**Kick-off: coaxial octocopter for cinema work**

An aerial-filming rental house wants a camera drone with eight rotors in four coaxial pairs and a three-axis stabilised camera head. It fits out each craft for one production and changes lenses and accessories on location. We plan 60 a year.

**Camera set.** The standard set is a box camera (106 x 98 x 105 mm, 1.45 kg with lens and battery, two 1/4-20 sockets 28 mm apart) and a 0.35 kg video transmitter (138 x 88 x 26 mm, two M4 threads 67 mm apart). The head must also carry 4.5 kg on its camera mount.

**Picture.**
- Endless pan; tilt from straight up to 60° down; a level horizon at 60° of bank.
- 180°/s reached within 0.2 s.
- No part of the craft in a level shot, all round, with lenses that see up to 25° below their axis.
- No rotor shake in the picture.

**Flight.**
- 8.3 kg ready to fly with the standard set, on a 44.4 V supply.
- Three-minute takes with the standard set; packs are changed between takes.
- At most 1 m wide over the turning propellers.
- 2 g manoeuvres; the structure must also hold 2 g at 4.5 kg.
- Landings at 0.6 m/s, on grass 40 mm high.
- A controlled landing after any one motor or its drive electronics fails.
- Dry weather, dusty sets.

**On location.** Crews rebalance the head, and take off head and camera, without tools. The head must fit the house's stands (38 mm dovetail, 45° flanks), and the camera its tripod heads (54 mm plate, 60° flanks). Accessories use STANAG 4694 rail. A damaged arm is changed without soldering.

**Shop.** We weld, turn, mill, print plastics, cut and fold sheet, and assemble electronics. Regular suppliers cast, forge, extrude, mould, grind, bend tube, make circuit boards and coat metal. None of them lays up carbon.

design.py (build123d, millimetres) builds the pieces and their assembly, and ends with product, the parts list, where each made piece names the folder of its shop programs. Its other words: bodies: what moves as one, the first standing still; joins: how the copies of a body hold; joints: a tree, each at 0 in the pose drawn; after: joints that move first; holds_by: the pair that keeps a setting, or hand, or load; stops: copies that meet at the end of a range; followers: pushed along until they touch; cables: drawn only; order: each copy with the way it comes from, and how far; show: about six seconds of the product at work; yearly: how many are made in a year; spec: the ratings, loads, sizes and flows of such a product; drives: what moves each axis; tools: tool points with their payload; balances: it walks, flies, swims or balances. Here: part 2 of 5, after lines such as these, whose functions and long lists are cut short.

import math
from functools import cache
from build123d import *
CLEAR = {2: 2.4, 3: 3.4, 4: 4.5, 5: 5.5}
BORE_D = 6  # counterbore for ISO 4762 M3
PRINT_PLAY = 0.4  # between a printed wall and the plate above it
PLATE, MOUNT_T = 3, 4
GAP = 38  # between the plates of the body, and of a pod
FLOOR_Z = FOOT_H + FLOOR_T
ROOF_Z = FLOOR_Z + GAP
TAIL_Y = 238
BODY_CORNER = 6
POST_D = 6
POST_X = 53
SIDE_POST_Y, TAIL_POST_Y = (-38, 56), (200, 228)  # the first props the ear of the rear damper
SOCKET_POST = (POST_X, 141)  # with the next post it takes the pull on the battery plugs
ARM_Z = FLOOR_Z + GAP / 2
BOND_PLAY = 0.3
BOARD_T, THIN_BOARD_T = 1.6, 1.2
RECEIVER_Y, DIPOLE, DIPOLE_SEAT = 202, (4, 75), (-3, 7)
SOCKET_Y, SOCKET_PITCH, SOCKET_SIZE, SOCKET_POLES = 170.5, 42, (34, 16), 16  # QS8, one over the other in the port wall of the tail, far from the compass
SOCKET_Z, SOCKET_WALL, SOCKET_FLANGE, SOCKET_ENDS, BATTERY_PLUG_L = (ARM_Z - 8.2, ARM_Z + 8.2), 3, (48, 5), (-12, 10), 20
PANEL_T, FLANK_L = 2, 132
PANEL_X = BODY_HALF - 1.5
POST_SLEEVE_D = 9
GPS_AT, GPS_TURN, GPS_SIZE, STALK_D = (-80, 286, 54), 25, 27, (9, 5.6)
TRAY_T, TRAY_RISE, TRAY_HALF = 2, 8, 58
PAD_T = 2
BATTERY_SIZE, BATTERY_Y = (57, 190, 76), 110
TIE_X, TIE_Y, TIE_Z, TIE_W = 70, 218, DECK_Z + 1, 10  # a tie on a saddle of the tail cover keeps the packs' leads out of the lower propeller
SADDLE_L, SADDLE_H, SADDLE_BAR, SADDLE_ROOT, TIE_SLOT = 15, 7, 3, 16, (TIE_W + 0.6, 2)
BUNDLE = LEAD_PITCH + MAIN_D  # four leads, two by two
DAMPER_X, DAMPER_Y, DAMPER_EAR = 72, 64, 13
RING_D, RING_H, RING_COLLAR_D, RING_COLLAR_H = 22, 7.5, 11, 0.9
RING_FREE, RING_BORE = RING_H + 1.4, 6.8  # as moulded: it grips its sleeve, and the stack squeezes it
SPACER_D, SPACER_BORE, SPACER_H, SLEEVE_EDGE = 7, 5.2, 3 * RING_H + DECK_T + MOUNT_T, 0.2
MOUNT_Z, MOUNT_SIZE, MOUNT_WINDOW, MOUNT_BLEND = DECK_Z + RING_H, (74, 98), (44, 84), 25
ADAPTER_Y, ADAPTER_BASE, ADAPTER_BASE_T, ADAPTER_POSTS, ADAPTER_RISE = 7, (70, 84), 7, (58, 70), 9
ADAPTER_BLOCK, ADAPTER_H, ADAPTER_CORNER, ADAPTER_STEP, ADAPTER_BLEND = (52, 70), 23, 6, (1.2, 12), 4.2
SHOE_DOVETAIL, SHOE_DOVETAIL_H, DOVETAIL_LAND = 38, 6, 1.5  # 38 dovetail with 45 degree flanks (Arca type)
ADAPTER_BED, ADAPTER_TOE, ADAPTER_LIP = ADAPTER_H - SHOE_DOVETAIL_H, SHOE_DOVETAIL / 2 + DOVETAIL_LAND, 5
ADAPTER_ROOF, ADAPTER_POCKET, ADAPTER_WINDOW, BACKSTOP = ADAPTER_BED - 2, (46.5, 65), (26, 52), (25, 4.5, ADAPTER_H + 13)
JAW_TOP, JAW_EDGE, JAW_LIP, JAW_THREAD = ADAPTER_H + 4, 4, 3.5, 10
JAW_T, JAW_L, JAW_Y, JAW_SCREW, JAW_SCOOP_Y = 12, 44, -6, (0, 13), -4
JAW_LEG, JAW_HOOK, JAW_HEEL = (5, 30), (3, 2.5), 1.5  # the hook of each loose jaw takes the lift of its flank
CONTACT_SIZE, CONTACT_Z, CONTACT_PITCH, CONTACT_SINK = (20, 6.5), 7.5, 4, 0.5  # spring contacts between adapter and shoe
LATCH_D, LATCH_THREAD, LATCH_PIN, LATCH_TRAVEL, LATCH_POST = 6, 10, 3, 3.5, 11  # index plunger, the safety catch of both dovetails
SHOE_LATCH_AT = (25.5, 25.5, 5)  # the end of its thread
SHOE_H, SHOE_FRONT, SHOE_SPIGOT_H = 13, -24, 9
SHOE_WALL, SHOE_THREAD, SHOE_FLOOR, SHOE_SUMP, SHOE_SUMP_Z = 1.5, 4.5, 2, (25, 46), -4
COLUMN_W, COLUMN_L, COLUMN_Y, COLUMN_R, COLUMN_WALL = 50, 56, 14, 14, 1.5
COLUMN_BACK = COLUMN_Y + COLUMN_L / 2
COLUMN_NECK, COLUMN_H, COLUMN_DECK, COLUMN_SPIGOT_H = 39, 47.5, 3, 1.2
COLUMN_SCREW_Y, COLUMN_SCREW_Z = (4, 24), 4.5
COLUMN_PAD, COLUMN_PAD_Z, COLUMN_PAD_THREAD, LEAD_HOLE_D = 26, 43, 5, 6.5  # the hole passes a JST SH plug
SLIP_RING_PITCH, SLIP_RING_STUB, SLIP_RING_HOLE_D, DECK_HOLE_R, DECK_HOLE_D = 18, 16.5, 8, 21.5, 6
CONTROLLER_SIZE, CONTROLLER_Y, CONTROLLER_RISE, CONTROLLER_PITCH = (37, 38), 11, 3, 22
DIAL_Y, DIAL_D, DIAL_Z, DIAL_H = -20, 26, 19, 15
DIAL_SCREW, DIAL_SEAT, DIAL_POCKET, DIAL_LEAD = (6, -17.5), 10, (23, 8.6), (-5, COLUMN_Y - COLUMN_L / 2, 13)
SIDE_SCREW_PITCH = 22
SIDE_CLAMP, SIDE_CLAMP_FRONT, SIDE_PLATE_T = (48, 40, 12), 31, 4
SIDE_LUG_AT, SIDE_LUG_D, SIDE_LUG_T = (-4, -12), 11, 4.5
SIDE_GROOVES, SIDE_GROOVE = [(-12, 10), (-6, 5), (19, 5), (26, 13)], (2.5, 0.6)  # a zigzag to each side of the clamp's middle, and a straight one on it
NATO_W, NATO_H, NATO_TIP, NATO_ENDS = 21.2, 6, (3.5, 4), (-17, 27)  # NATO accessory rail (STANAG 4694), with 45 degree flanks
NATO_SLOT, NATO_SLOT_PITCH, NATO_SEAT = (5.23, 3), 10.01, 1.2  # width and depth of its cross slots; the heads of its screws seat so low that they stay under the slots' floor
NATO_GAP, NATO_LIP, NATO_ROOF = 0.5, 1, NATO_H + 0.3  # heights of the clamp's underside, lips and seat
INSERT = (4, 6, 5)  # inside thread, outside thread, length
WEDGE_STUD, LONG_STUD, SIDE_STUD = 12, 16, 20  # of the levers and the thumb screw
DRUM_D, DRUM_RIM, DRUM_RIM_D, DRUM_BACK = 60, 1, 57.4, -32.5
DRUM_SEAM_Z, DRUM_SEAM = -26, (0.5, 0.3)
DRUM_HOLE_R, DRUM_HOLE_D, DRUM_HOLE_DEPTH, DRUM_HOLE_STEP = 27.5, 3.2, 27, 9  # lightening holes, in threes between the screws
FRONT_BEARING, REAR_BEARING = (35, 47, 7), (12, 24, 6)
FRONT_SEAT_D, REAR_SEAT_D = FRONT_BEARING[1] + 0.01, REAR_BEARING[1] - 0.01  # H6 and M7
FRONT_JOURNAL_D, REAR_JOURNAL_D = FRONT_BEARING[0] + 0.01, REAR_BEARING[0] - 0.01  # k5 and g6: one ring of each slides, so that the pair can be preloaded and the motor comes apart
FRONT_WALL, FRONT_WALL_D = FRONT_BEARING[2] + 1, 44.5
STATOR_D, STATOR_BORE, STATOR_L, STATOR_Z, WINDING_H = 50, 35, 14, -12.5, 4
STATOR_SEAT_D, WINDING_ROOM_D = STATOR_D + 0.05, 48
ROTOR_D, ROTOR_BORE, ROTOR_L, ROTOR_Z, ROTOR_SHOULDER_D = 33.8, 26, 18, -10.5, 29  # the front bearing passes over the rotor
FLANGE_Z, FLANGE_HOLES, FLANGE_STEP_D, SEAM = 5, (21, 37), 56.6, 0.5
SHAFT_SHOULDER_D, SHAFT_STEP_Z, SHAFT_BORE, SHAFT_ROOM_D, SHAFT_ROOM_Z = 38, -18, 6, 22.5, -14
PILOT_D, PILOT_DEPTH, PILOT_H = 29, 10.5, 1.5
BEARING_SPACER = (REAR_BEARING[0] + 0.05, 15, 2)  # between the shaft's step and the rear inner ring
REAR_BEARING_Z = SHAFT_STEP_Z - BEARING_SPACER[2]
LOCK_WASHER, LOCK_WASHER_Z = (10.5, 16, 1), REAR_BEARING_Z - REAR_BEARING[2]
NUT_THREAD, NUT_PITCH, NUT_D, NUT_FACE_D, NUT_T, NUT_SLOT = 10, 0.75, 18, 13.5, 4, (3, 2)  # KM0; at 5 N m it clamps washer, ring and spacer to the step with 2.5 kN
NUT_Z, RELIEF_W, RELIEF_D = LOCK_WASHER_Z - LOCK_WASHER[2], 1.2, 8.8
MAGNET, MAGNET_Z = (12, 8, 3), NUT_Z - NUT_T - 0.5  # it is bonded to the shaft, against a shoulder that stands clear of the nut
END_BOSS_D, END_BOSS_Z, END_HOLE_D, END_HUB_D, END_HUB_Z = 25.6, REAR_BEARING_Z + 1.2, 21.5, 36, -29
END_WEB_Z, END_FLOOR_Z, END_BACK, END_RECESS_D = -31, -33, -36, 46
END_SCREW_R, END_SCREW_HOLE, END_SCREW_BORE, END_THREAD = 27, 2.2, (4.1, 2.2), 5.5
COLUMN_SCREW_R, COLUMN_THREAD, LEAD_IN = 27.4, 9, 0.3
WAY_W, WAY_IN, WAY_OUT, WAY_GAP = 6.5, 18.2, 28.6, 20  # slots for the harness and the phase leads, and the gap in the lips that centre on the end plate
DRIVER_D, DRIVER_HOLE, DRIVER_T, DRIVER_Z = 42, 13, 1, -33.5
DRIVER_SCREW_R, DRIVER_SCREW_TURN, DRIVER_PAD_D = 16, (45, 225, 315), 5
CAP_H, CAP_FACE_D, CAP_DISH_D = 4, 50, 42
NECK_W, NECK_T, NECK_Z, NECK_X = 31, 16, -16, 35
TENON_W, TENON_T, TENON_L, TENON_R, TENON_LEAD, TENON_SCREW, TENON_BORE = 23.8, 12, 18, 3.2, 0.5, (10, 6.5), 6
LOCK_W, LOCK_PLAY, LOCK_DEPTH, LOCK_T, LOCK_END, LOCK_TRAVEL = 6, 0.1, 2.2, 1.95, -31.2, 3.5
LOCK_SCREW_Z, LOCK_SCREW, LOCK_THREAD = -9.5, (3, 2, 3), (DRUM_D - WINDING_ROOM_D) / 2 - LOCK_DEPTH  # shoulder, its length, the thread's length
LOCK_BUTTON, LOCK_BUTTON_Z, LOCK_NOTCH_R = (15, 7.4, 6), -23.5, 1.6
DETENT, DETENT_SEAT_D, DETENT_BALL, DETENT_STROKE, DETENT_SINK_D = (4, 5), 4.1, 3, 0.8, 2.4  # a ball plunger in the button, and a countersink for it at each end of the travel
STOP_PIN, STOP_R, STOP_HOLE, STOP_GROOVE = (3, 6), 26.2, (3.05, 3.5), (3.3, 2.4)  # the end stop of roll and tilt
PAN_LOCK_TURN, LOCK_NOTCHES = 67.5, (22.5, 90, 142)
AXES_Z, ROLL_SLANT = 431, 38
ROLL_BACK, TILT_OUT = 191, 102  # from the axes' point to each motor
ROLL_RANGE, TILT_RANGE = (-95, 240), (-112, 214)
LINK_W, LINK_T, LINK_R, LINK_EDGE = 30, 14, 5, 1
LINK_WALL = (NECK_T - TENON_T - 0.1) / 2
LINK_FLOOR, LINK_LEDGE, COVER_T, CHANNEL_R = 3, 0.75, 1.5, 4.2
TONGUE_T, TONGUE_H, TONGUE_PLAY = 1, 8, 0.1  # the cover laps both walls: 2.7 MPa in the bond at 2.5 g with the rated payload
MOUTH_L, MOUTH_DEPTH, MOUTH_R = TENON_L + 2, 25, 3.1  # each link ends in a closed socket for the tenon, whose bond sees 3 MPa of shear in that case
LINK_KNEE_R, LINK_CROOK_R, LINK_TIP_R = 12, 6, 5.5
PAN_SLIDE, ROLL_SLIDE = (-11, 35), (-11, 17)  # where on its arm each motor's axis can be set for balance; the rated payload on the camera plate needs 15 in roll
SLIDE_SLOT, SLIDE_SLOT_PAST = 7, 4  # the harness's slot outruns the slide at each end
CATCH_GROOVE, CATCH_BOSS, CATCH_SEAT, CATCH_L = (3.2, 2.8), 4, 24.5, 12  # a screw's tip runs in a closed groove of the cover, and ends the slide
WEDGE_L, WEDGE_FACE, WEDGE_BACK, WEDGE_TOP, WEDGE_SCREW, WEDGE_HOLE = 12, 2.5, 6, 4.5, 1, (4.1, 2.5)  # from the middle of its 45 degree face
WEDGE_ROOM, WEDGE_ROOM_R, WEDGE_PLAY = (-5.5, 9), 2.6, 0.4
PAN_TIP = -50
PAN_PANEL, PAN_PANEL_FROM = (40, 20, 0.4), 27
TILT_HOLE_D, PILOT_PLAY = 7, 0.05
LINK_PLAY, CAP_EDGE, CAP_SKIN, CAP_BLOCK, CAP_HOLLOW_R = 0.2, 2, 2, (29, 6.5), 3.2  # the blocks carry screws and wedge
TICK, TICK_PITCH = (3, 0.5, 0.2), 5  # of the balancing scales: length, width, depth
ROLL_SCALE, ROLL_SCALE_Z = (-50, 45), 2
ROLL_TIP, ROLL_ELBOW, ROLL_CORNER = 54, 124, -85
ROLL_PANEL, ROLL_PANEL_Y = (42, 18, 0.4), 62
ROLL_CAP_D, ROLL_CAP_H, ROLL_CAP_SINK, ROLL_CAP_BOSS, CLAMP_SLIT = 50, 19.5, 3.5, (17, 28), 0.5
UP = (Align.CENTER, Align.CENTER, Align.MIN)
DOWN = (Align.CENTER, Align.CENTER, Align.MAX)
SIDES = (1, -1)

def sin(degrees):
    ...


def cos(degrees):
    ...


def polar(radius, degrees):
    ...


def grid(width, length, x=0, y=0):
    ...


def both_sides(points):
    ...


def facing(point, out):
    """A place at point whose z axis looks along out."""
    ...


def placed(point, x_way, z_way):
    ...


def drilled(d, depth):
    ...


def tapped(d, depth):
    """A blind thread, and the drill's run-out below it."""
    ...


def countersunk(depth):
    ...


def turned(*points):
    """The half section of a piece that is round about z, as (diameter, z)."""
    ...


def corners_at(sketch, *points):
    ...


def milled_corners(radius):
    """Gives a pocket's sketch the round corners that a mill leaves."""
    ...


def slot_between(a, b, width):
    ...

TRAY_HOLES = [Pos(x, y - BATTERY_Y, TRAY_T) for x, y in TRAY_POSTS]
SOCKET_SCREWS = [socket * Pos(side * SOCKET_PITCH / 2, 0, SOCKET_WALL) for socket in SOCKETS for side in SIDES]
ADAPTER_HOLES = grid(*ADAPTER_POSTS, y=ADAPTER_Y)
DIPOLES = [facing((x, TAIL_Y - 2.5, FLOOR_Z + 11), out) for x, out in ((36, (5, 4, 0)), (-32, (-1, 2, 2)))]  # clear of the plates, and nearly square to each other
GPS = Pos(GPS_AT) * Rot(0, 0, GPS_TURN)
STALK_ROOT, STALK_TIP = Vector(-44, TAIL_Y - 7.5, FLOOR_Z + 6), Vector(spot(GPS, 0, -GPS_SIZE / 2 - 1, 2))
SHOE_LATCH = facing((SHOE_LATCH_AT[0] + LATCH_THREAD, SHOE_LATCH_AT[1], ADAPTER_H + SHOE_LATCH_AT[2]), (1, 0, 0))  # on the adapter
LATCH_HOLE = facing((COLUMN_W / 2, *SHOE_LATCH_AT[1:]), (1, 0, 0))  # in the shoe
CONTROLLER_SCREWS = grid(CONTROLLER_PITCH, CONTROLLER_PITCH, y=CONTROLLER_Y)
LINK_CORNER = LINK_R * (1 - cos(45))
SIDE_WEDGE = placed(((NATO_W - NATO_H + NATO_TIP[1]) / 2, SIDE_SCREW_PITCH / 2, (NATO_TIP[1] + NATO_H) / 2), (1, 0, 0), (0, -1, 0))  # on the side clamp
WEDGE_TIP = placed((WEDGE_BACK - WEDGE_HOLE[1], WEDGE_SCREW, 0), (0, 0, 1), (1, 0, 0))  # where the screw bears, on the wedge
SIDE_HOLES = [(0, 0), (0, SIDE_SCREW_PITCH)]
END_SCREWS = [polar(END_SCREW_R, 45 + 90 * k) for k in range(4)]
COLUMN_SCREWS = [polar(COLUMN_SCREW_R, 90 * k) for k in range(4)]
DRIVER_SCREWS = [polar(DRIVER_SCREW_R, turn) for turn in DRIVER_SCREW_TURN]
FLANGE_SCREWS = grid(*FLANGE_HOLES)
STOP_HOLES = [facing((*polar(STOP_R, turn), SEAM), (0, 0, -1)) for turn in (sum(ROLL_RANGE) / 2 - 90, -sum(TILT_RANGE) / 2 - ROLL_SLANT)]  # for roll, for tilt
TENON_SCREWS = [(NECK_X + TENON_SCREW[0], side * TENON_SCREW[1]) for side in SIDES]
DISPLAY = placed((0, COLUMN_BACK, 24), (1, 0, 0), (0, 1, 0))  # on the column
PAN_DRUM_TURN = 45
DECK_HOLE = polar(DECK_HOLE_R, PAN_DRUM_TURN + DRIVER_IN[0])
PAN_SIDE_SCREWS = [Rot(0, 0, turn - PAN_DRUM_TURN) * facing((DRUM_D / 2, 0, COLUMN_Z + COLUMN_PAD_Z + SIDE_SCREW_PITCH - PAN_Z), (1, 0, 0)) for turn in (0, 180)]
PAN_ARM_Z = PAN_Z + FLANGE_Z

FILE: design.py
def make_tail_cover():
    """Wraps the tail and carries the receiver's aerials, and on its port side the battery sockets and the saddle for their leads; a hollow stalk at its starboard corner carries the positioning module."""
    front, back = TAIL_POST_Y[0] - 22, TAIL_Y - 1.5
    stalk = STALK_TIP - STALK_ROOT
    with BuildPart() as cover:
        with BuildSketch(Plane.XY.offset(FLOOR_Z)):
            with Locations((0, back - 50)):
                RectangleRounded(2 * PANEL_X, 100, BODY_CORNER)
                RectangleRounded(2 * (PANEL_X - PANEL_T), 100 - 2 * PANEL_T, BODY_CORNER - PANEL_T, mode=Mode.SUBTRACT)
            with Locations((0, front - 50)):
                Rectangle(4 * PANEL_X, 100, mode=Mode.SUBTRACT)
            with Locations((PANEL_X, SOCKET_POST[1] - 2)):
                Rectangle(SOCKET_WALL, TAIL_POST_Y[0] - SOCKET_POST[1] + 2, align=(Align.MAX, Align.MIN))
        extrude(amount=GAP - PRINT_PLAY)
        with BuildSketch(Plane.YZ.offset(PANEL_X)):
            with Locations((SOCKET_Y, ARM_Z)):
                RectangleRounded(SOCKET_SIZE[0] + BOND_PLAY, SOCKET_SIZE[1] + SOCKET_Z[1] - SOCKET_Z[0] + BOND_PLAY, 2)
        extrude(amount=-SOCKET_WALL, mode=Mode.SUBTRACT)
        with Locations(SOCKET_SCREWS):
            drilled(CLEAR[3], SOCKET_WALL)
        with BuildSketch(Plane.XZ.offset(-TIE_Y)):  # the saddle stands over the deck's cut edge
            heel, toe, rim = TIE_X - SADDLE_L / 2, TIE_X + SADDLE_L / 2, ROOF_Z - PRINT_PLAY
            Polygon((PANEL_X, TIE_Z - SADDLE_ROOT), (toe, TIE_Z - SADDLE_H), (toe, TIE_Z), (heel, TIE_Z), (heel, rim), (PANEL_X, rim), align=None)
        extrude(amount=BUNDLE / 2, both=True)
        with Locations((TIE_X, TIE_Y, TIE_Z - SADDLE_BAR)):
            Box(TIE_SLOT[0], BUNDLE, TIE_SLOT[1], align=DOWN, mode=Mode.SUBTRACT)
        with Locations([(x, back, ARM_Z) for x in range(-20, 21, 8)]):  # air outlets
            Box(4, 8, 22, mode=Mode.SUBTRACT)
        with Locations([place * Pos(0, 0, DIPOLE_SEAT[1]) for place in DIPOLES]):
            Cylinder(DIPOLE[0] / 2 + 1.8, 13, align=DOWN)
            drilled(DIPOLE[0] + BOND_PLAY, DIPOLE_SEAT[1] - DIPOLE_SEAT[0])
            drilled(2.8, 14)
        with Locations(facing(STALK_TIP, stalk)):
            Cone(STALK_D[0] / 2, STALK_D[1] / 2, stalk.length, align=DOWN)
        with Locations((STALK_ROOT.X - 2, back - 5.5, FLOOR_Z)):  # ties the stalk's root to the nearest post
            Box(17, 10, 16, align=UP)
        with Locations(GPS * Pos(0, 0, -PANEL_T)):
            Box(GPS_SIZE + 3, GPS_SIZE + 3, 7, align=UP)
        with Locations(GPS):
            Box(GPS_SIZE + 0.4, GPS_SIZE + 0.4, 9, align=UP, mode=Mode.SUBTRACT)
        with Locations(facing(STALK_TIP, stalk) * Pos(0, 0, 2)):
            drilled(3, stalk.length + 10)  # way for the module's lead
        for x, y in [*both_sides([(POST_X, y) for y in TAIL_POST_Y]), SOCKET_POST]:
            with Locations((x, y, FLOOR_Z)):
                Cylinder(POST_SLEEVE_D / 2, GAP, align=UP)
                with Locations((math.copysign(5, x), 0, 0)):
                    Box(4, 3, GAP - PRINT_PLAY, align=UP)
                Cylinder(POST_D / 2 + 0.15, GAP, align=UP, mode=Mode.SUBTRACT)
    return cover.part


def tray_windows():
    with BuildSketch() as windows:
        with GridLocations(51, 63, 2, 3):
            RectangleRounded(45, 58, 8)
    return windows.sketch


def make_battery_tray():
    with BuildPart() as tray:
        with BuildSketch():
            RectangleRounded(2 * TRAY_HALF, BATTERY_SIZE[1] + 6, 5)
            add(tray_windows(), mode=Mode.SUBTRACT)
        extrude(amount=TRAY_T)
        with Locations(TRAY_HOLES):
            countersunk(TRAY_T)
    return tray.part


def make_battery_pad():
    """Keeps the packs from sliding, and covers the screw heads."""
    with BuildPart() as pad:
        with BuildSketch():
            RectangleRounded(2 * TRAY_HALF - 2, BATTERY_SIZE[1] + 4, 4)
            add(tray_windows(), mode=Mode.SUBTRACT)
        extrude(amount=PAD_T)
    return pad.part


# ---------------------------------------------------------------- damped mount


def make_damper_ring():
    """Silicone of 50 Shore A; its collar centres it in a plate.

    Four stacks and the plates that they bend give 350 N/mm. The gimbal bounces at 46 Hz, two fifths of the rotors' speed in a hover, and rocks at 10 Hz
    on the ground and 20 Hz in flight. At 2.5 g sideways with the rated payload a ring moves 1 of its 1.4 preload, and 1.3 across the corners.
    """
    with BuildPart() as ring:
        revolve(turned((RING_BORE, -RING_COLLAR_H), (RING_COLLAR_D, -RING_COLLAR_H), (RING_COLLAR_D, 0), (RING_D, 0), (RING_D - 1, RING_FREE), (RING_BORE, RING_FREE)), Axis.Z)
        fillet(ring.edges().group_by(Axis.Z)[-1].sort_by(SortBy.RADIUS)[-1], 1.2)
    return ring.part


def make_damper_sleeve():
    """Sets the height of a damper stack, so that the screw can be tight."""
    with BuildPart() as sleeve:
        Cylinder(SPACER_D / 2, SPACER_H, align=UP)
        chamfer(sleeve.edges().filter_by(GeomType.CIRCLE), SLEEVE_EDGE)
        Hole(SPACER_BORE / 2)
    return sleeve.part


def make_gimbal_plate():
    with BuildPart() as plate:
        with BuildSketch() as outline:
            Rectangle(*MOUNT_SIZE)
            for side in SIDES:
                SlotOverall(2 * (math.hypot(DAMPER_X, DAMPER_Y) + DAMPER_EAR), 2 * DAMPER_EAR, rotation=side * math.degrees(math.atan2(DAMPER_Y, DAMPER_X)))
            fillet(outline.vertices().filter_by(lambda v: math.hypot(v.X, v.Y) < DAMPER_X), MOUNT_BLEND)
            RectangleRounded(*MOUNT_WINDOW, 10, mode=Mode.SUBTRACT)
        extrude(amount=MOUNT_T)
        with Locations(grid(2 * DAMPER_X, 2 * DAMPER_Y)):
            Hole(RING_COLLAR_D / 2)
        with Locations(ADAPTER_HOLES):
            Hole(CLEAR[4] / 2)
    return plate.part


def shoe_flank(play=0.0):
    """The port half of the shoe's dovetail as (x, z), z from the shoe's underside."""
    edge = SHOE_DOVETAIL / 2 + play
    return [(edge, -SHOE_DOVETAIL_H), (edge, DOVETAIL_LAND - SHOE_DOVETAIL_H), (edge - SHOE_DOVETAIL_H + DOVETAIL_LAND, 0)]


def adapter_block(ahead=0.0):
    with BuildSketch() as block:
        with Locations((0, ADAPTER_Y - ahead / 2)):
            Rectangle(ADAPTER_BLOCK[0], ADAPTER_BLOCK[1] + ahead)
        chamfer(block.vertices(), ADAPTER_CORNER)
    return block.sketch


def contact_window(z):
    """Takes a block of contacts, in the adapter's backstop and in the shoe's rear wall alike."""
    with BuildSketch(Plane.XZ.offset(-COLUMN_BACK)) as window:
        with Locations((0, z)):
            SlotOverall(*CONTACT_SIZE)
    extrude(window.sketch, amount=BACKSTOP[1] + 1, both=True, mode=Mode.SUBTRACT)


def make_adapter():
    """The gimbal's shoe slides in from the front, between the fixed jaw and the loose one, until it meets the backstop and its contacts; the catch then drops in."""
    half, lip, ear = ADAPTER_BLOCK[0] / 2, ADAPTER_TOE - ADAPTER_LIP, ADAPTER_BASE[1] - ADAPTER_POSTS[1]
    post_x, post_y, post_z = SHOE_LATCH_AT
    jaw_end = post_y + LATCH_POST / 2
    with BuildPart() as adapter:
        with BuildSketch() as block:
            add(adapter_block(ADAPTER_STEP[0]))
            with Locations((0, COLUMN_BACK)):
                Rectangle(*BACKSTOP[:2], align=(Align.CENTER, Align.MIN))
            with Locations((post_x, post_y)):
                Rectangle(LATCH_THREAD, LATCH_POST, align=(Align.MIN, Align.CENTER))
            fillet(corners_at(block, *both_sides([(BACKSTOP[0] / 2, COLUMN_BACK)]), (half, jaw_end), (half, jaw_end - LATCH_POST)), ADAPTER_BLEND)
        extrude(amount=ADAPTER_H - 0.3)
        with BuildSketch(Plane.XY.offset(ADAPTER_STEP[1])):  # step across the front
            Rectangle(*ADAPTER_BASE, align=(Align.CENTER, Align.MAX))
            add(adapter_block(), mode=Mode.SUBTRACT)
        extrude(amount=ADAPTER_H, mode=Mode.SUBTRACT)
        with BuildSketch(Plane.XZ):
            Polygon((-40, ADAPTER_BED), (ADAPTER_TOE, ADAPTER_BED), (lip, ADAPTER_BED + ADAPTER_LIP), (lip, ADAPTER_H), (-40, ADAPTER_H), align=None)
        extrude(amount=60, both=True, mode=Mode.SUBTRACT)
        with Locations((0, jaw_end, ADAPTER_BED)):  # the fixed jaw ends where the cutter of its flank must stop
            Box(*ADAPTER_BASE, ADAPTER_H, align=(Align.CENTER, Align.MIN, Align.MIN), mode=Mode.SUBTRACT)
        with Locations((0, COLUMN_BACK)):
            Box(*BACKSTOP, align=(Align.CENTER, Align.MIN, Align.MIN))
        with Locations((post_x, post_y)):
            Box(LATCH_THREAD, LATCH_POST, ADAPTER_H + post_z + LATCH_POST / 2, align=(Align.MIN, Align.CENTER, Align.MIN))
        with BuildSketch():  # two bars with the ears; the loose jaw reaches down between them
            with Locations((0, ADAPTER_Y)):
                RectangleRounded(*ADAPTER_BASE, 6)
            with Locations((-half - 10, ADAPTER_Y)):
                RectangleRounded(20, ADAPTER_POSTS[1] - ear, ADAPTER_BLEND, mode=Mode.SUBTRACT)
            with Locations((half + 10, jaw_end - LATCH_POST)):
                RectangleRounded(20, jaw_end - LATCH_POST - ADAPTER_Y + (ADAPTER_POSTS[1] - ear) / 2, ADAPTER_BLEND, align=(Align.CENTER, Align.MAX), mode=Mode.SUBTRACT)
        extrude(amount=ADAPTER_BASE_T)
        with BuildSketch():
            with Locations((JAW_HOOK[0] - half + ADAPTER_POCKET[0] / 2, ADAPTER_Y)):
                RectangleRounded(*ADAPTER_POCKET, 7)
            with Locations((-half, JAW_SCREW[0])):
                SlotOverall(2 * JAW_THREAD, 10, mode=Mode.SUBTRACT)
            milled_corners(ADAPTER_BLEND)
        extrude(amount=ADAPTER_ROOF, mode=Mode.SUBTRACT)
        with BuildSketch():
            with Locations((0, ADAPTER_Y)):
                RectangleRounded(*ADAPTER_WINDOW, 7)
        extrude(amount=ADAPTER_BED, mode=Mode.SUBTRACT)
        contact_window(ADAPTER_H + CONTACT_Z)
        with Locations(ADAPTER_HOLES):
            Hole(2)  # M4
        with Locations(facing((-half, *JAW_SCREW), (-1, 0, 0))):
            drilled(5, JAW_THREAD + 2)  # M5, through into the pocket
        with Locations(SHOE_LATCH):
            drilled(LATCH_D, LATCH_THREAD)  # M6
    return adapter.part


def make_adapter_jaw():
    """Its heel and hook bear at the adapter's lower edge and its lip on the shoe's flank, which gets 45% of the screw's force. Drawn where it stands on the adapter."""
    inner, flank, roof = -ADAPTER_BLOCK[0] / 2, ADAPTER_BED + DOVETAIL_LAND, ADAPTER_H - 0.3
    tip, knee, outer = JAW_LIP - SHOE_DOVETAIL / 2, ADAPTER_BASE_T + 0.5, inner - JAW_T
    front, back, shin = JAW_Y - JAW_L / 2, JAW_Y + JAW_L / 2, JAW_Y + JAW_L / 2 - JAW_LEG[1]
    leg = [(outer, knee), (inner - JAW_LEG[0], knee), (inner - JAW_LEG[0], -JAW_HOOK[1]), (inner + JAW_HOOK[0], -JAW_HOOK[1]), (inner + JAW_HOOK[0], 0), (inner, 0), (inner, JAW_HEEL), (inner - CLAMP_SLIT, JAW_HEEL)]
    head = [(inner - CLAMP_SLIT, flank), (tip - JAW_LIP, flank), (tip, flank + JAW_LIP), (tip, roof), (inner, roof), (inner, JAW_TOP), (outer + JAW_EDGE, JAW_TOP), (outer, JAW_TOP - JAW_EDGE)]
    scoop = (JAW_SCOOP_Y - 2 * JAW_EDGE, roof)
    with BuildPart() as jaw:
        with BuildSketch(Plane.XZ.offset(-JAW_Y)):
            Polygon(*leg, *head, align=None)
        extrude(amount=JAW_L / 2, both=True)
        with BuildSketch(Plane.YZ) as side:
            Polygon((front, knee), (shin, knee), (shin, -JAW_HOOK[1]), (back, -JAW_HOOK[1]), (back, JAW_TOP), (JAW_SCOOP_Y, JAW_TOP), scoop, (front, roof), align=None)
            fillet(corners_at(side, (shin, knee), scoop), ADAPTER_BLEND)
        extrude(amount=outer - 1, mode=Mode.INTERSECT)
        with Locations(facing((outer, *JAW_SCREW), (-1, 0, 0))):
            drilled(CLEAR[5], JAW_T)
    return jaw.part


# ---------------------------------------------------------------- gimbal column


def column_section(inset=0.0):
    with BuildSketch() as section:
        with Locations((0, COLUMN_Y)):
            RectangleRounded(COLUMN_W - 2 * inset, COLUMN_L - 2 * inset, COLUMN_R - inset)
    return section.sketch


def column_screws(x, z):
    return [facing((side * x, y, z), (side, 0, 0)) for side in SIDES for y in COLUMN_SCREW_Y]


def make_shoe():
    """The foot of the gimbal: a dovetail below, a spigot for the column above, the controller inside."""
    boss_d = 2 * (COLUMN_WALL + SHOE_THREAD)
    with BuildPart() as shoe:
        with BuildSketch():
            with Locations((0, (SHOE_FRONT + COLUMN_BACK) / 2)):
                RectangleRounded(COLUMN_W, COLUMN_BACK - SHOE_FRONT, COLUMN_R)
        extrude(amount=SHOE_H)
        extrude(faces().sort_by(Axis.Z)[0], amount=SHOE_DOVETAIL_H)
        for side in SIDES:
            with BuildSketch(Plane.XZ):
                Polygon(*[(side * x, z) for x, z in shoe_flank() + [(COLUMN_W, 0), (COLUMN_W, -SHOE_DOVETAIL_H)]][::-side], align=None)
            extrude(amount=60, both=True, mode=Mode.SUBTRACT)
        extrude(Pos(0, 0, SHOE_H) * column_section(COLUMN_WALL + 0.05), amount=SHOE_SPIGOT_H)
        with BuildSketch(Plane.XY.offset(SHOE_FLOOR)):  # room for the controller, between the bosses of the column's screws
            add(column_section(COLUMN_WALL + SHOE_WALL))
            with Locations(both_sides([(COLUMN_W / 2, y) for y in COLUMN_SCREW_Y])):
                Circle(boss_d / 2, mode=Mode.SUBTRACT)
            milled_corners(3.2)
        extrude(amount=SHOE_H + SHOE_SPIGOT_H, mode=Mode.SUBTRACT)
        with BuildSketch(Plane.XY.offset(SHOE_SUMP_Z)):
            with Locations((0, COLUMN_Y)):
                RectangleRounded(*SHOE_SUMP, 5)
            with Locations(CONTROLLER_SCREWS):
                Circle(2.6, mode=Mode.SUBTRACT)
            milled_corners(3.2)
        extrude(amount=SHOE_H, mode=Mode.SUBTRACT)
        with Locations(CONTROLLER_SCREWS):
            Hole(1)  # M2
        with BuildSketch(Plane.XY.offset(DIAL_SEAT)):  # room for the dial's screws
            with Locations((0, DIAL_SCREW[1])):
                RectangleRounded(*DIAL_POCKET, 3.2)
        extrude(amount=-DIAL_SEAT - SHOE_DOVETAIL_H, mode=Mode.SUBTRACT)
        with Locations(both_sides([DIAL_SCREW])):
            Hole(CLEAR[3] / 2)
        contact_window(CONTACT_Z)
        with Locations(LATCH_HOLE):
            drilled(LATCH_PIN + 0.2, LATCH_TRAVEL)  # the rear corner is the lead-in of the catch's pin
        with Locations(column_screws(COLUMN_W / 2 - COLUMN_WALL, SHOE_H + COLUMN_SCREW_Z)):
            drilled(3, SHOE_THREAD + 1.5)  # M3
    return shoe.part


def make_gimbal_controller():
    with BuildPart() as board:
        with BuildSketch():
            RectangleRounded(*CONTROLLER_SIZE, 8)
        extrude(amount=BOARD_T)
        with Locations(grid(CONTROLLER_PITCH, CONTROLLER_PITCH)):
            Hole(1.1)
    return board.part


def make_column():
    with BuildPart() as column:
        extrude(column_section(), amount=COLUMN_H)
        with BuildSketch(Plane.XY.offset(COLUMN_NECK)):  # carries the pan motor and the side fittings
            Circle(DRUM_D / 2)
            RectangleRounded(DRUM_D, COLUMN_PAD, 2)
            add(column_section())
        extrude(amount=COLUMN_H - COLUMN_NECK)
        extrude(column_section(COLUMN_WALL), amount=COLUMN_NECK, mode=Mode.SUBTRACT)
        with BuildSketch(Plane.XY.offset(COLUMN_H)):  # lips that centre the pan motor over the slip ring
            Circle((END_RECESS_D - PILOT_PLAY) / 2)
            Circle(DRIVER_D / 2, mode=Mode.SUBTRACT)
            Rectangle(DRUM_D, WAY_GAP, rotation=PAN_DRUM_TURN, mode=Mode.SUBTRACT)
        extrude(amount=COLUMN_SPIGOT_H)
        with Locations((0, 0, COLUMN_H)):
            drilled(DRIVER_D, COLUMN_H - COLUMN_NECK - COLUMN_DECK)
            drilled(SLIP_RING_HOLE_D, COLUMN_H - COLUMN_NECK)
            with Locations(DECK_HOLE):
                drilled(DECK_HOLE_D, COLUMN_H - COLUMN_NECK)
            with Locations(both_sides([(SLIP_RING_PITCH / 2, 0)])):
                drilled(2, COLUMN_H - COLUMN_NECK)  # M2
            with PolarLocations(COLUMN_SCREW_R, 4, PAN_DRUM_TURN):
                drilled(CLEAR[3], COLUMN_H - COLUMN_NECK)
        with BuildSketch(Plane.XZ):  # window for the dial
            with Locations((0, DIAL_Z + DIAL_H / 2)):
                RectangleRounded(DIAL_D + 1, DIAL_H + 3, 2.5)
        extrude(amount=DRUM_D / 2, mode=Mode.SUBTRACT)
        with Locations(DISPLAY, facing(DIAL_LEAD, (0, -1, 0))):
            drilled(LEAD_HOLE_D, 2 * COLUMN_WALL)  # for the leads of display and dial
        with Locations(column_screws(COLUMN_W / 2, COLUMN_SCREW_Z)):
            drilled(CLEAR[3], 3)
        with Locations([facing((side * DRUM_D / 2, 0, COLUMN_PAD_Z), (side, 0, 0)) for side in SIDES]):
            tapped(3, COLUMN_PAD_THREAD)
    return column.part


def make_side_rail():
    """NATO rail on the column's starboard side: x runs forward, y up, from its lower screw. The clamp hides it."""
    low, high = NATO_TIP
    flank = [(NATO_W / 2 - low, 0), (NATO_W / 2, low), (NATO_W / 2, high), (NATO_W / 2 - NATO_H + high, NATO_H)]
    with BuildPart() as rail:
        with BuildSketch(Plane.XZ.offset(-NATO_ENDS[1])):
            Polygon(*flank, *[(-x, z) for x, z in reversed(flank)], align=None)
        extrude(amount=NATO_ENDS[1] - NATO_ENDS[0])
        with Locations((0, SIDE_SCREW_PITCH / 2, NATO_H)), GridLocations(1, NATO_SLOT_PITCH, 1, 3):  # the clamp's wedge bears on the lands to both sides of the middle slot
            Box(NATO_W, *NATO_SLOT, align=DOWN, mode=Mode.SUBTRACT)
        with Locations([(x, y, NATO_H) for x, y in SIDE_HOLES]):
            drilled(CLEAR[3], NATO_H)
            drilled(BORE_D, NATO_H - NATO_SEAT)
        with Locations(SIDE_LUG_AT):
            Hole(CLEAR[3] / 2)  # takes the tip of the clamp's stop screw
    return rail.part


def side_seat():
    """The front half of the side clamp's seat as (x, z), from its lip to its roof."""
    neck = NATO_W / 2 - NATO_TIP[0]
    return [(neck + NATO_LIP, 0), (neck + NATO_LIP, NATO_LIP), (neck + NATO_ROOF, NATO_ROOF)]


def make_side_clamp():
    """Slides down over the side rail, and offers an accessory two M4 inserts. Its lever drives a wedge onto the rail's upper flank, which draws both lips tight under the rail."""
    (length, height, thick), middle, seat = SIDE_CLAMP, SIDE_SCREW_PITCH / 2, side_seat()
    with BuildPart() as clamp:
        with BuildSketch(Plane.XY.offset(NATO_GAP)) as outline:
            with Locations((SIDE_CLAMP_FRONT - length / 2, middle)):
                Rectangle(length, height)
            chamfer(outline.vertices().group_by(Axis.X)[-1], 4)
            fillet(outline.vertices().group_by(Axis.X)[0], 3)
        extrude(amount=thick - NATO_GAP)
        with BuildSketch(Plane.XY.offset(thick)) as lug:  # for the rail's stop screw
            add(outline.sketch_local)
            with Locations(SIDE_LUG_AT):
                Circle(SIDE_LUG_D / 2)
            fillet(corners_at(lug, *[(SIDE_LUG_AT[0] + side * SIDE_LUG_D / 2, middle - height / 2) for side in SIDES]), 3.2)
        extrude(amount=-SIDE_LUG_T)
        with BuildSketch(Plane.XZ):
            Polygon(*seat, *[(-x, z) for x, z in reversed(seat)], align=None)
        extrude(amount=height, both=True, mode=Mode.SUBTRACT)
        with BuildSketch():  # room for the wedge, and a pocket to each side of the lever's thread
            with Locations((SIDE_WEDGE.position.X + sum(WEDGE_ROOM) / 2, middle)):
                RectangleRounded(WEDGE_ROOM[1] - WEDGE_ROOM[0], WEDGE_L + WEDGE_PLAY, WEDGE_ROOM_R)
            with Locations([(SIDE_CLAMP_FRONT - 8.5, middle + side * 13) for side in SIDES]):
                RectangleRounded(13, 10, 4)
        extrude(amount=SIDE_WEDGE.position.Z + WEDGE_TOP, mode=Mode.SUBTRACT)
        with BuildSketch(Plane.XY.offset(thick)):
            slot_between((SIDE_GROOVES[0][0], middle), (SIDE_GROOVES[-1][0], middle), SIDE_GROOVE[0])
            for side in SIDES:
                zigzag = [(x, middle + side * y) for x, y in SIDE_GROOVES]
                for ends in zip(zigzag, zigzag[1:]):
                    slot_between(*ends, SIDE_GROOVE[0])
        extrude(amount=-SIDE_GROOVE[1], mode=Mode.SUBTRACT)
        with Locations(SIDE_LUG_AT):
            Hole(1.5)  # M3
        with Locations(SIDE_HOLES):
            Hole(INSERT[1] / 2)  # M6
        with Locations(SIDE_WEDGE * WEDGE_TIP * Pos(0, 0, SIDE_STUD)):
            drilled(4, SIDE_STUD)  # M4
    return clamp.part


def make_side_plate():
    """Accessory plate on the column's port side: x runs backward, y up, from its lower screw."""
    with BuildPart() as plate:
        with BuildSketch():
            with Locations((-4, -11)):
                RectangleRounded(32, 76, 5)
            with Locations([(x, y) for x in (-11, 2) for y in (-14, -28, -41)]):
                Circle(3.3, mode=Mode.SUBTRACT)
        extrude(amount=SIDE_PLATE_T)
        with Locations((0, 0), (0, SIDE_SCREW_PITCH)):
            Hole(CLEAR[3] / 2)
    return plate.part


# ---------------------------------------------------------------- gimbal motors


# Half sections as (diameter, z), each in the order in which it runs in from its end
DRUM_FRONT = [(DRUM_RIM_D, DRUM_RIM), (DRUM_RIM_D, 0), (FRONT_SEAT_D + 2 * LEAD_IN, 0), (FRONT_SEAT_D, -LEAD_IN), (FRONT_SEAT_D, -FRONT_BEARING[2]), (FRONT_WALL_D, -FRONT_BEARING[2])]
DRUM_BORE = [(STATOR_SEAT_D + 2 * LEAD_IN, DRUM_BACK), (STATOR_SEAT_D, DRUM_BACK + LEAD_IN), (STATOR_SEAT_D, STATOR_Z), (WINDING_ROOM_D, STATOR_Z), (WINDING_ROOM_D, -FRONT_WALL), (FRONT_WALL_D, -FRONT_WALL)]

SHAFT_TIP, RELIEF_Z, ROTOR_SEAT_D = MAGNET_Z - MAGNET[2], LOCK_WASHER_Z - RELIEF_W / 2, ROTOR_BORE - 0.03  # the journal ends inside the ring, so that the washer bears on the ring alone
SHAFT_STUB = [(MAGNET[1] - 0.05, SHAFT_TIP), (MAGNET[1] - 0.05, MAGNET_Z), (NUT_THREAD - 1, MAGNET_Z), (NUT_THREAD, MAGNET_Z + 0.5)]
SHAFT_RELIEF = [(NUT_THREAD, RELIEF_Z), (RELIEF_D, RELIEF_Z), (RELIEF_D, RELIEF_Z + RELIEF_W)]
SHAFT_SEATS = [(REAR_JOURNAL_D - 2 * LEAD_IN, RELIEF_Z + RELIEF_W), (REAR_JOURNAL_D, RELIEF_Z + RELIEF_W + LEAD_IN), (REAR_JOURNAL_D, SHAFT_STEP_Z), (ROTOR_SEAT_D - 1, SHAFT_STEP_Z),
               (ROTOR_SEAT_D, SHAFT_STEP_Z + 0.5), (ROTOR_SEAT_D, ROTOR_Z), (ROTOR_SHOULDER_D, ROTOR_Z), (ROTOR_SHOULDER_D, -FRONT_WALL), (FRONT_JOURNAL_D - 1, -FRONT_WALL),
               (FRONT_JOURNAL_D, 0.5 - FRONT_WALL), (FRONT_JOURNAL_D, 0), (SHAFT_SHOULDER_D, 0),
               (SHAFT_SHOULDER_D, SEAM), (FLANGE_STEP_D, SEAM), (FLANGE_STEP_D, DRUM_RIM + SEAM), (DRUM_D, DRUM_RIM + SEAM), (DRUM_D, FLANGE_Z)]  # the step under the housing's rim keeps dust out
SHAFT_PILOT = [(PILOT_D + 2 * LEAD_IN, FLANGE_Z), (PILOT_D, FLANGE_Z - LEAD_IN), (PILOT_D, FLANGE_Z - PILOT_DEPTH), (SHAFT_ROOM_D, FLANGE_Z - PILOT_DEPTH), (SHAFT_ROOM_D, SHAFT_ROOM_Z), (SHAFT_BORE, SHAFT_ROOM_Z)]
END_SPIGOT_D = STATOR_SEAT_D - 0.05
END_BORE = [(END_RECESS_D, END_BACK), (END_RECESS_D, END_FLOOR_Z), (REAR_SEAT_D + 2 * LEAD_IN, END_FLOOR_Z), (REAR_SEAT_D, END_FLOOR_Z + LEAD_IN), (REAR_SEAT_D, REAR_BEARING_Z),
            (END_HOLE_D, REAR_BEARING_Z), (END_HOLE_D, END_BOSS_Z)]
END_BOSS = [(END_BOSS_D, END_BOSS_Z), (END_BOSS_D, END_HUB_Z), (END_HUB_D, END_HUB_Z), (END_HUB_D, END_WEB_Z), (END_SPIGOT_D - 2 * LEAD_IN, END_WEB_Z), (END_SPIGOT_D, END_WEB_Z - LEAD_IN)]


def drum_section():
    return turned(*DRUM_FRONT, *DRUM_BORE[::-1], (DRUM_D, DRUM_BACK), (DRUM_D, DRUM_RIM))


def drum_seam(z):
    """A fine groove round the drum, below that height."""
    with BuildSketch(Plane.XY.offset(z)) as seam:
        Circle(DRUM_D / 2 + 1)
        Circle(DRUM_D / 2 - DRUM_SEAM[1], mode=Mode.SUBTRACT)
    extrude(seam.sketch, amount=-DRUM_SEAM[0], mode=Mode.SUBTRACT)


def drum_holes(*taken):
    """The mouths of the lightening holes, in each eighth of the wall but those whose middle angles are taken."""
    return [(*polar(DRUM_HOLE_R, middle + k * DRUM_HOLE_STEP), DRUM_BACK) for middle in (22.5 + 45 * n for n in range(8)) if middle not in taken for k in (-1, 0, 1)]


PAN_DRUM_HOLES, MOTOR_DRUM_HOLES = drum_holes(PAN_LOCK_TURN), drum_holes(22.5, 337.5)


def drum_details(lock_turn, holes):
    """What every motor housing has: threads for the end plate, lightening holes, and the groove of the transport lock."""
    with Locations([facing((x, y, DRUM_BACK), (0, 0, -1)) for x, y in END_SCREWS]):
        tapped(2, END_THREAD)
    with Locations([facing(hole, (0, 0, -1)) for hole in holes]):
        drilled(DRUM_HOLE_D, DRUM_HOLE_DEPTH)
    floor = Rot(0, 0, lock_turn) * placed((DRUM_D / 2 - LOCK_DEPTH, 0, 0), (0, 0, 1), (1, 0, 0))
    with BuildSketch(floor) as groove:
        with Locations((LOCK_END + 20, 0)):
            SlotOverall(40, LOCK_W)
    extrude(groove.sketch, amount=LOCK_DEPTH + 1, mode=Mode.SUBTRACT)
    with Locations(floor * Pos(LOCK_SCREW_Z, 0, 0)):
        drilled(2, LOCK_THREAD + 1)  # M2, through the wall
    with Locations([floor * Pos(LOCK_BUTTON_Z + shift, 0, 0) for shift in (0, LOCK_TRAVEL)]):
        Cone(0, DETENT_SINK_D / 2, DETENT_SINK_D / 2, align=DOWN, mode=Mode.SUBTRACT)


def make_pan_housing():
    with BuildPart() as housing:
        revolve(drum_section(), Axis.Z)
        drum_details(PAN_LOCK_TURN, PAN_DRUM_HOLES)
        with Locations([facing((x, y, DRUM_BACK), (0, 0, -1)) for x, y in COLUMN_SCREWS]):
            tapped(3, COLUMN_THREAD)
        with Locations(PAN_SIDE_SCREWS):
            drilled(3, 7)  # M3 for the side fittings
    return housing.part


def make_motor_housing():
    """The drum of the roll and tilt motors; its neck ends in a tenon for the link that carries it."""
    swing = (ROLL_RANGE[1] - ROLL_RANGE[0]) / 2 - math.degrees((STOP_GROOVE[0] - STOP_PIN[0]) / 2 / STOP_R)
    with BuildPart() as housing:
        with BuildSketch(Plane.XY.offset(NECK_Z)) as neck:
            Circle(DRUM_D / 2)
            Rectangle(NECK_X, NECK_W, align=(Align.MIN, Align.CENTER))
            fillet(neck.vertices().filter_by(lambda v: 0 < v.X < DRUM_D / 2 - 1), 5.5)
            Circle(DRUM_RIM_D / 2, mode=Mode.SUBTRACT)
        extrude(amount=NECK_T / 2, both=True)
        revolve(drum_section(), Axis.Z)
        with BuildSketch(Plane.YZ.offset(NECK_X)):
            with Locations((0, NECK_Z)):
                RectangleRounded(TENON_W, TENON_T, TENON_R)
        extrude(amount=TENON_L)
        chamfer(housing.faces().sort_by(Axis.X)[-1].edges(), TENON_LEAD)
        drum_details(180, MOTOR_DRUM_HOLES)
        drum_seam(DRUM_SEAM_Z)
        with BuildSketch():  # the stop pin runs in this groove, so that the harness can't be wound up
            SlotArc(Edge.make_circle(STOP_R, start_angle=-swing, end_angle=swing), STOP_GROOVE[0])
        extrude(amount=-STOP_GROOVE[1], mode=Mode.SUBTRACT)
        with Locations(TENON_SCREWS):
            Hole(1.5)  # M3
        with Locations(facing((NECK_X + TENON_L, 0, NECK_Z), (1, 0, 0))):  # way for the harness
            drilled(TENON_BORE, NECK_X + TENON_L - STATOR_D / 2 + 1)
        with BuildSketch(Plane.XY.offset(DRUM_BACK)):
            with Locations((WAY_OUT - 5, 0)):
                SlotOverall(10, WAY_W)
        extrude(amount=NECK_Z + WAY_W / 2 - DRUM_BACK, mode=Mode.SUBTRACT)
    return housing.part


def make_gimbal_shaft():
    """Hollow shaft and output flange in one. With rotor and front bearing on it, it goes into the stator on a mandrel through its bore."""
    with BuildPart() as shaft:
        revolve(turned(*SHAFT_PILOT, (SHAFT_BORE, SHAFT_TIP), *SHAFT_STUB, *SHAFT_RELIEF, *SHAFT_SEATS), Axis.Z)
        with Locations(FLANGE_SCREWS):
            Hole(1.5)  # M3
        with Locations(STOP_HOLES):
            drilled(*STOP_HOLE)
        with BuildSketch():  # notches for the transport lock; their round corners lie behind the slider, which meets square walls
            with Locations([Rot(0, 0, turn) * Pos(DRUM_D / 2 - LOCK_DEPTH - LOCK_PLAY - LOCK_NOTCH_R, 0) for turn in LOCK_NOTCHES]):
                RectangleRounded(8, LOCK_W, LOCK_NOTCH_R, align=(Align.MIN, Align.CENTER))
        extrude(amount=FLANGE_Z, mode=Mode.SUBTRACT)
    return shaft.part


def make_bearing_spacer():
    """Ground to suit its motor, 0.01 shorter than the gap that it fills: that gives the pair 100 N of preload."""
    bore, outside, length = BEARING_SPACER
    with BuildPart() as spacer:
        Cylinder(outside / 2, length, align=UP)
        Hole(bore / 2)
    return spacer.part


def make_end_plate():
    """Closes a motor housing; its boss reaches into the rotor with the rear bearing."""
    with BuildPart() as plate:
        revolve(turned(*END_BORE, *END_BOSS, (END_SPIGOT_D, DRUM_BACK), (DRUM_D, DRUM_BACK), (DRUM_D, END_BACK)), Axis.Z)
        with Locations([facing((x, y, DRIVER_Z), (0, 0, -1)) for x, y in DRIVER_SCREWS]):
            Cylinder(DRIVER_PAD_D / 2, END_FLOOR_Z - DRIVER_Z, align=DOWN)
            drilled(2, 6)  # M2
        with Locations([facing((x, y, END_BACK), (0, 0, -1)) for x, y in END_SCREWS]):
            drilled(END_SCREW_HOLE, END_WEB_Z - END_BACK)
            drilled(*END_SCREW_BORE)
        with Locations(COLUMN_SCREWS[1::2]):
            Hole(CLEAR[3] / 2)
        with BuildSketch(Plane.XY.offset(END_BACK)):
            with Locations(both_sides([((WAY_IN + WAY_OUT + 0.6) / 2, 0)])):
                RectangleRounded(WAY_OUT + 0.6 - WAY_IN, WAY_W, 1.7)
        extrude(amount=END_WEB_Z - END_BACK, mode=Mode.SUBTRACT)
    return plate.part


def make_motor_cap():
    """z runs outward from the end plate."""
    with BuildPart() as cap:
        revolve(turned((0, CAP_H - 1.7), (CAP_FACE_D - 1, CAP_H - 1.7), (DRUM_D - 5, 0), (DRUM_D, 0), (DRUM_D, 0.8), (CAP_FACE_D + 4, CAP_H - 0.8), (CAP_FACE_D, CAP_H),
                       (CAP_DISH_D + 1, CAP_H), (CAP_DISH_D, CAP_H - 0.6), (0, CAP_H - 0.6)), Axis.Z)
        with BuildSketch(Plane.XY.offset(CAP_H - 1.6)):  # lips that centre it
            Circle(END_RECESS_D / 2 - 0.15)
            Circle(END_RECESS_D / 2 - 1.35, mode=Mode.SUBTRACT)
            Rectangle(DRUM_D, WAY_GAP, mode=Mode.SUBTRACT)
        extrude(amount=-CAP_H)
    return cap.part


def make_driver_board():
    """Motor driver and Hall encoder; it lies with its parts toward the cap."""
    with BuildPart() as board:
        Cylinder(DRIVER_D / 2, DRIVER_T, align=UP)
        Hole(DRIVER_HOLE / 2)
        with Locations([(x, -y) for x, y in DRIVER_SCREWS]):
            Hole(1.1)
    return board.part


def make_lock_slider():
    """The thumb slides it along +x into a notch of the flange. A shoulder screw keeps it in its groove, and the ball in its button holds it at either end with about 6 N."""
    back, front, button = LOCK_END - LOCK_SCREW_Z + 0.2, -LOCK_SCREW_Z, LOCK_BUTTON_Z - LOCK_SCREW_Z
    with BuildPart() as slider:
        with BuildSketch() as outline:
            with Locations(((back + front) / 2, 0)):
                Rectangle(front - back, LOCK_W - LOCK_PLAY)
            fillet(outline.vertices().group_by(Axis.X)[0], 2.9)
            chamfer(outline.vertices().group_by(Axis.X)[-1], 0.5)
        extrude(amount=LOCK_DEPTH + LOCK_PLAY)
        with BuildSketch(Plane.XY.offset(LOCK_T)):
            add(outline.sketch)
            with Locations((button, 0)):
                SlotOverall(*LOCK_BUTTON[:2], mode=Mode.SUBTRACT)
        extrude(amount=1, mode=Mode.SUBTRACT)
        with BuildSketch(Plane.XY.offset(LOCK_BUTTON[2])):  # the button overhangs the groove
            with Locations((button, 0)):
                SlotOverall(*LOCK_BUTTON[:2])
        extrude(amount=LOCK_DEPTH + LOCK_PLAY - LOCK_BUTTON[2])
        chamfer(slider.edges().group_by(Axis.Z)[-1], 0.8)
        with BuildSketch():
            with Locations((-LOCK_TRAVEL / 2, 0)):
                SlotCenterToCenter(LOCK_TRAVEL, LOCK_SCREW[0] + LOCK_PLAY)
        extrude(amount=LOCK_T, mode=Mode.SUBTRACT)
        with Locations(facing((button, 0, 0), (0, 0, -1))):
            drilled(DETENT_SEAT_D, DETENT[1])
    return slider.part


# ---------------------------------------------------------------- gimbal links


def pan_arm_sides():
    """The outer and the inner side of the pan arm, from its tip to the roll motor: x runs backward, y up."""
    def leg(back, height=None):
        rise = AXES_Z - PAN_ARM_Z - back * sin(ROLL_SLANT)
        along = -NECK_X if height is None else (height - rise) / cos(ROLL_SLANT)
        return back * cos(ROLL_SLANT) + along * sin(ROLL_SLANT), rise + along * cos(ROLL_SLANT)

    outer, inner = ROLL_BACK - NECK_Z + NECK_T / 2, ROLL_BACK - NECK_Z - NECK_T / 2
    return [(PAN_TIP, 0), leg(outer, 0), leg(outer)], [(PAN_TIP, LINK_T), leg(inner, LINK_T), leg(inner)]


def roll_arm_sides():
    """The same for the roll arm, from its tip to the tilt motor: y runs back along the roll axis."""
    back, out = ROLL_BACK - FLANGE_Z, NECK_Z - NECK_T / 2 - TILT_OUT
    return ([(ROLL_TIP, back), (ROLL_CORNER, back), (out, ROLL_ELBOW), (out, NECK_X)],
            [(ROLL_TIP, back - LINK_T), (ROLL_CORNER + 7.5, back - LINK_T), (out + NECK_T, ROLL_ELBOW - 1), (out + NECK_T, NECK_X)])


def link_section(sides, inset=0.0, past=0.0):
    """A link's outline, carried on past its mouth; or its channel, which is inset from that and ends round at the socket."""
    outer, inner = ([Vector(p) for p in side] for side in sides)
    ahead = (outer[-1] - outer[-2]).normalized() * (LINK_WALL - MOUTH_L if inset else past)
    mouth = [outer[-1] + ahead, inner[-1] + ahead]
    with BuildSketch() as section:
        Polygon(*outer[:-1], *mouth, *inner[-2::-1], align=None)
        if inset:
            offset(amount=-inset, kind=Kind.INTERSECTION)
        knees, crooks, tips = (corners_at(section, *[(p.X, p.Y) for p in some]) for some in (outer[1:-1], inner[1:-1], [outer[0], inner[0], *(mouth if inset else [])]))
        for corners, radius in ((knees, LINK_KNEE_R - inset), (crooks, LINK_CROOK_R + inset), (tips, CHANNEL_R - max(inset - LINK_WALL, 0) if inset else LINK_TIP_R)):
            fillet(corners_at(section, *[(v.X, v.Y) for v in corners]), radius)
    return section.sketch


def link_body(sides):
    """A channel with a round back at +z and a ledge for its cover at -z. Its mouth is a socket, closed all round, for a motor's tenon."""
    end = (Vector(sides[0][-1]) + Vector(sides[1][-1])) / 2
    with BuildPart() as link:
        extrude(link_section(sides), amount=LINK_W / 2, both=True)
        for face, radius in ((-1, LINK_R), (0, LINK_EDGE)):
            rim = link.faces().sort_by(Axis.Z)[face].edges()
            fillet(rim.filter_by(lambda e: math.dist((e.center().X, e.center().Y), (end.X, end.Y)) > LINK_R), radius)
        extrude(Pos(0, 0, -LINK_W / 2) * link_section(sides, LINK_WALL), amount=LINK_W - LINK_FLOOR, dir=(0, 0, 1), mode=Mode.SUBTRACT)
        extrude(Pos(0, 0, -LINK_W / 2) * link_section(sides, LINK_WALL - LINK_LEDGE), amount=COVER_T, dir=(0, 0, 1), mode=Mode.SUBTRACT)
        with BuildSketch(placed(end, (0, 0, 1), Vector(sides[0][-1]) - Vector(sides[0][-2]))):
            RectangleRounded(LINK_W - 2 * LINK_FLOOR, NECK_T - 2 * LINK_WALL, MOUTH_R)
        extrude(amount=-MOUTH_DEPTH, mode=Mode.SUBTRACT)
    return link.part


def link_screws(side):
    """Where the two screws of the tenon enter that side of a link."""
    end, ahead = Vector(side[-1]), (Vector(side[-1]) - Vector(side[-2])).normalized()
    return [facing(end - ahead * TENON_SCREW[0] + Vector(0, 0, k * TENON_SCREW[1]), (ahead.Y, -ahead.X, 0)) for k in SIDES]


PAN_ARM_SCREWS = link_screws(pan_arm_sides()[0])
ROLL_ARM_SCREWS = [place * Rot(180, 0, 0) for place in link_screws(roll_arm_sides()[1])]
ROLL_TICKS = [placed((x, roll_arm_sides()[1][0][1], ROLL_SCALE_Z), (0, 0, 1), (0, -1, 0)) for x in range(ROLL_SCALE[0], ROLL_SCALE[1] + 1, TICK_PITCH)]


def engraved(ticks):
    """A scale; each tick runs along the x of its place."""
    with BuildSketch(*ticks) as marks:
        SlotCenterToCenter(*TICK[:2])
    extrude(marks.sketch, amount=-TICK[2], taper=45, mode=Mode.SUBTRACT)


def slide_slot(slide):
    """The sketch of the harness's slot, along a slide."""
    with Locations((sum(slide) / 2, 0)):
        SlotOverall(slide[1] - slide[0] + 2 * SLIDE_SLOT_PAST, SLIDE_SLOT)


def make_pan_arm():
    leg = Pos(pan_arm_sides()[1][-1]) * Rot(0, 0, -ROLL_SLANT) * placed((0, -PAN_PANEL_FROM, -2), (0, 1, 0), (-1, 0, 0))
    with BuildPart() as arm:
        add(link_body(pan_arm_sides()))
        with BuildSketch(Plane.XZ):
            slide_slot(PAN_SLIDE)
        extrude(amount=-LINK_T / 2, mode=Mode.SUBTRACT)
        with BuildSketch(leg):  # sunk panel on the inner side
            RectangleRounded(*PAN_PANEL[:2], 5.5)
        extrude(amount=-PAN_PANEL[2], mode=Mode.SUBTRACT)
        with Locations(PAN_ARM_SCREWS):
            countersunk(4)
    return arm.part


def make_roll_arm():
    outer = roll_arm_sides()[0]
    with BuildPart() as arm:
        add(link_body(roll_arm_sides()))
        with BuildSketch(Plane.XZ.offset(-outer[0][1])):
            slide_slot(ROLL_SLIDE)
        extrude(amount=LINK_T / 2, mode=Mode.SUBTRACT)
        with BuildSketch(Plane.YZ.offset(outer[-1][0])):  # sunk panel on the outer side
            with Locations((ROLL_PANEL_Y, -2)):
                SlotOverall(*ROLL_PANEL[:2])
        extrude(amount=ROLL_PANEL[2], mode=Mode.SUBTRACT)
        engraved(ROLL_TICKS)
        with Locations(ROLL_ARM_SCREWS):
            countersunk(4)
    return arm.part


def link_cover(sides, slide):
    """Closes a link's channel into a box; its tongues are bonded to the walls, right up to the socket."""
    middle, wall = (sides[0][0][1] + sides[1][0][1]) / 2, LINK_WALL + TONGUE_PLAY
    ends = [(x, middle) for x in slide]
    with BuildPart() as cover:
        extrude(link_section(sides, LINK_WALL - LINK_LEDGE + 0.15), amount=COVER_T, dir=(0, 0, 1))
        extrude(link_section(sides, wall), amount=COVER_T + TONGUE_H, dir=(0, 0, 1))
        with BuildSketch(Plane.XY.offset(CATCH_BOSS)):
            add(link_section(sides, wall + TONGUE_T))
        extrude(amount=TONGUE_H, dir=(0, 0, 1), mode=Mode.SUBTRACT)
        with BuildSketch(Plane.XY.offset(COVER_T)) as trough:  # but for a boss behind the catch's groove
            add(link_section(sides, wall + TONGUE_T))
            with Locations((sum(slide) / 2, middle)):
                Rectangle(slide[1] - slide[0] + 2 * CATCH_GROOVE[0], LINK_T, mode=Mode.SUBTRACT)
            fillet(corners_at(trough, *grid(slide[1] - slide[0] + 2 * CATCH_GROOVE[0], LINK_T / 2, sum(slide) / 2, middle)), 3.1)
        extrude(amount=TONGUE_H, dir=(0, 0, 1), mode=Mode.SUBTRACT)
        with BuildSketch():
            slot_between(*ends, CATCH_GROOVE[0])
        extrude(amount=CATCH_GROOVE[1], mode=Mode.SUBTRACT)
    return cover.part


def make_pan_arm_cover():
    return link_cover(pan_arm_sides(), PAN_SLIDE)


def make_roll_arm_cover():
    return link_cover(roll_arm_sides(), ROLL_SLIDE)


def make_wedge():
    """Clamps a balancing slide or the side rail: its screw drives it between their edge and a roof, and so takes out the play both ways. Brass spares the anodising."""
    with BuildPart() as wedge:
        with BuildSketch():
            Polygon((-WEDGE_FACE, WEDGE_FACE), (WEDGE_FACE, -WEDGE_FACE), (WEDGE_BACK, -WEDGE_FACE), (WEDGE_BACK, WEDGE_TOP), (-WEDGE_FACE, WEDGE_TOP), align=None)
        extrude(amount=WEDGE_L / 2, both=True)
        with Locations(WEDGE_TIP * Pos(0, 0, WEDGE_HOLE[1])):
            drilled(*WEDGE_HOLE)  # the screw's tip keeps it in place when it is eased
    return wedge.part


def pilot():
    """The spigot that centres a piece on a shaft's flange."""
    d = PILOT_D - PILOT_PLAY
    revolve(turned((0, 0), (0, -PILOT_H), (d - 2 * LEAD_IN, -PILOT_H), (d, LEAD_IN - PILOT_H), (d, 0)), Axis.Z)


def cap_details(d, height, sink, wedge, catch):
    """What both caps have: the way for the link, the wedge's pocket and thread, the catch's thread, four screw holes and a hollow."""
    side, roof = math.copysign(1, wedge.position.Y), wedge.position.Z + LINK_CORNER + LINK_PLAY
    with Locations((0, side * LINK_PLAY / 2)):  # the link lies against one cheek, and has its play toward the wedge
        Box(2 * d, LINK_W + LINK_PLAY, roof, align=UP, mode=Mode.SUBTRACT)
    with BuildSketch() as room:
        with Locations((0, wedge.position.Y + side * sum(WEDGE_ROOM) / 2)):
            RectangleRounded(WEDGE_L + WEDGE_PLAY, WEDGE_ROOM[1] - WEDGE_ROOM[0], WEDGE_ROOM_R)
    extrude(room.sketch, amount=wedge.position.Z + WEDGE_TOP, mode=Mode.SUBTRACT)
    with BuildSketch() as hollow:
        Circle(d / 2 - CAP_SKIN)
        with Locations([(0, k * (CAP_BLOCK[1] + d / 2)) for k in SIDES]):
            RectangleRounded(CAP_BLOCK[0], d, 3, mode=Mode.SUBTRACT)
        milled_corners(CAP_HOLLOW_R)
    extrude(hollow.sketch, amount=height - CAP_SKIN, mode=Mode.SUBTRACT)
    with Locations(wedge * WEDGE_TIP * Pos(0, 0, LONG_STUD)):
        drilled(4, LONG_STUD)  # M4
    with Locations(catch):
        drilled(3, CATCH_L)  # M3
        Cylinder(BORE_D / 2, d / 2, align=UP, mode=Mode.SUBTRACT)
    with Locations([(x, y, height) for x, y in FLANGE_SCREWS]):
        drilled(CLEAR[3], height)
        drilled(BORE_D, sink)
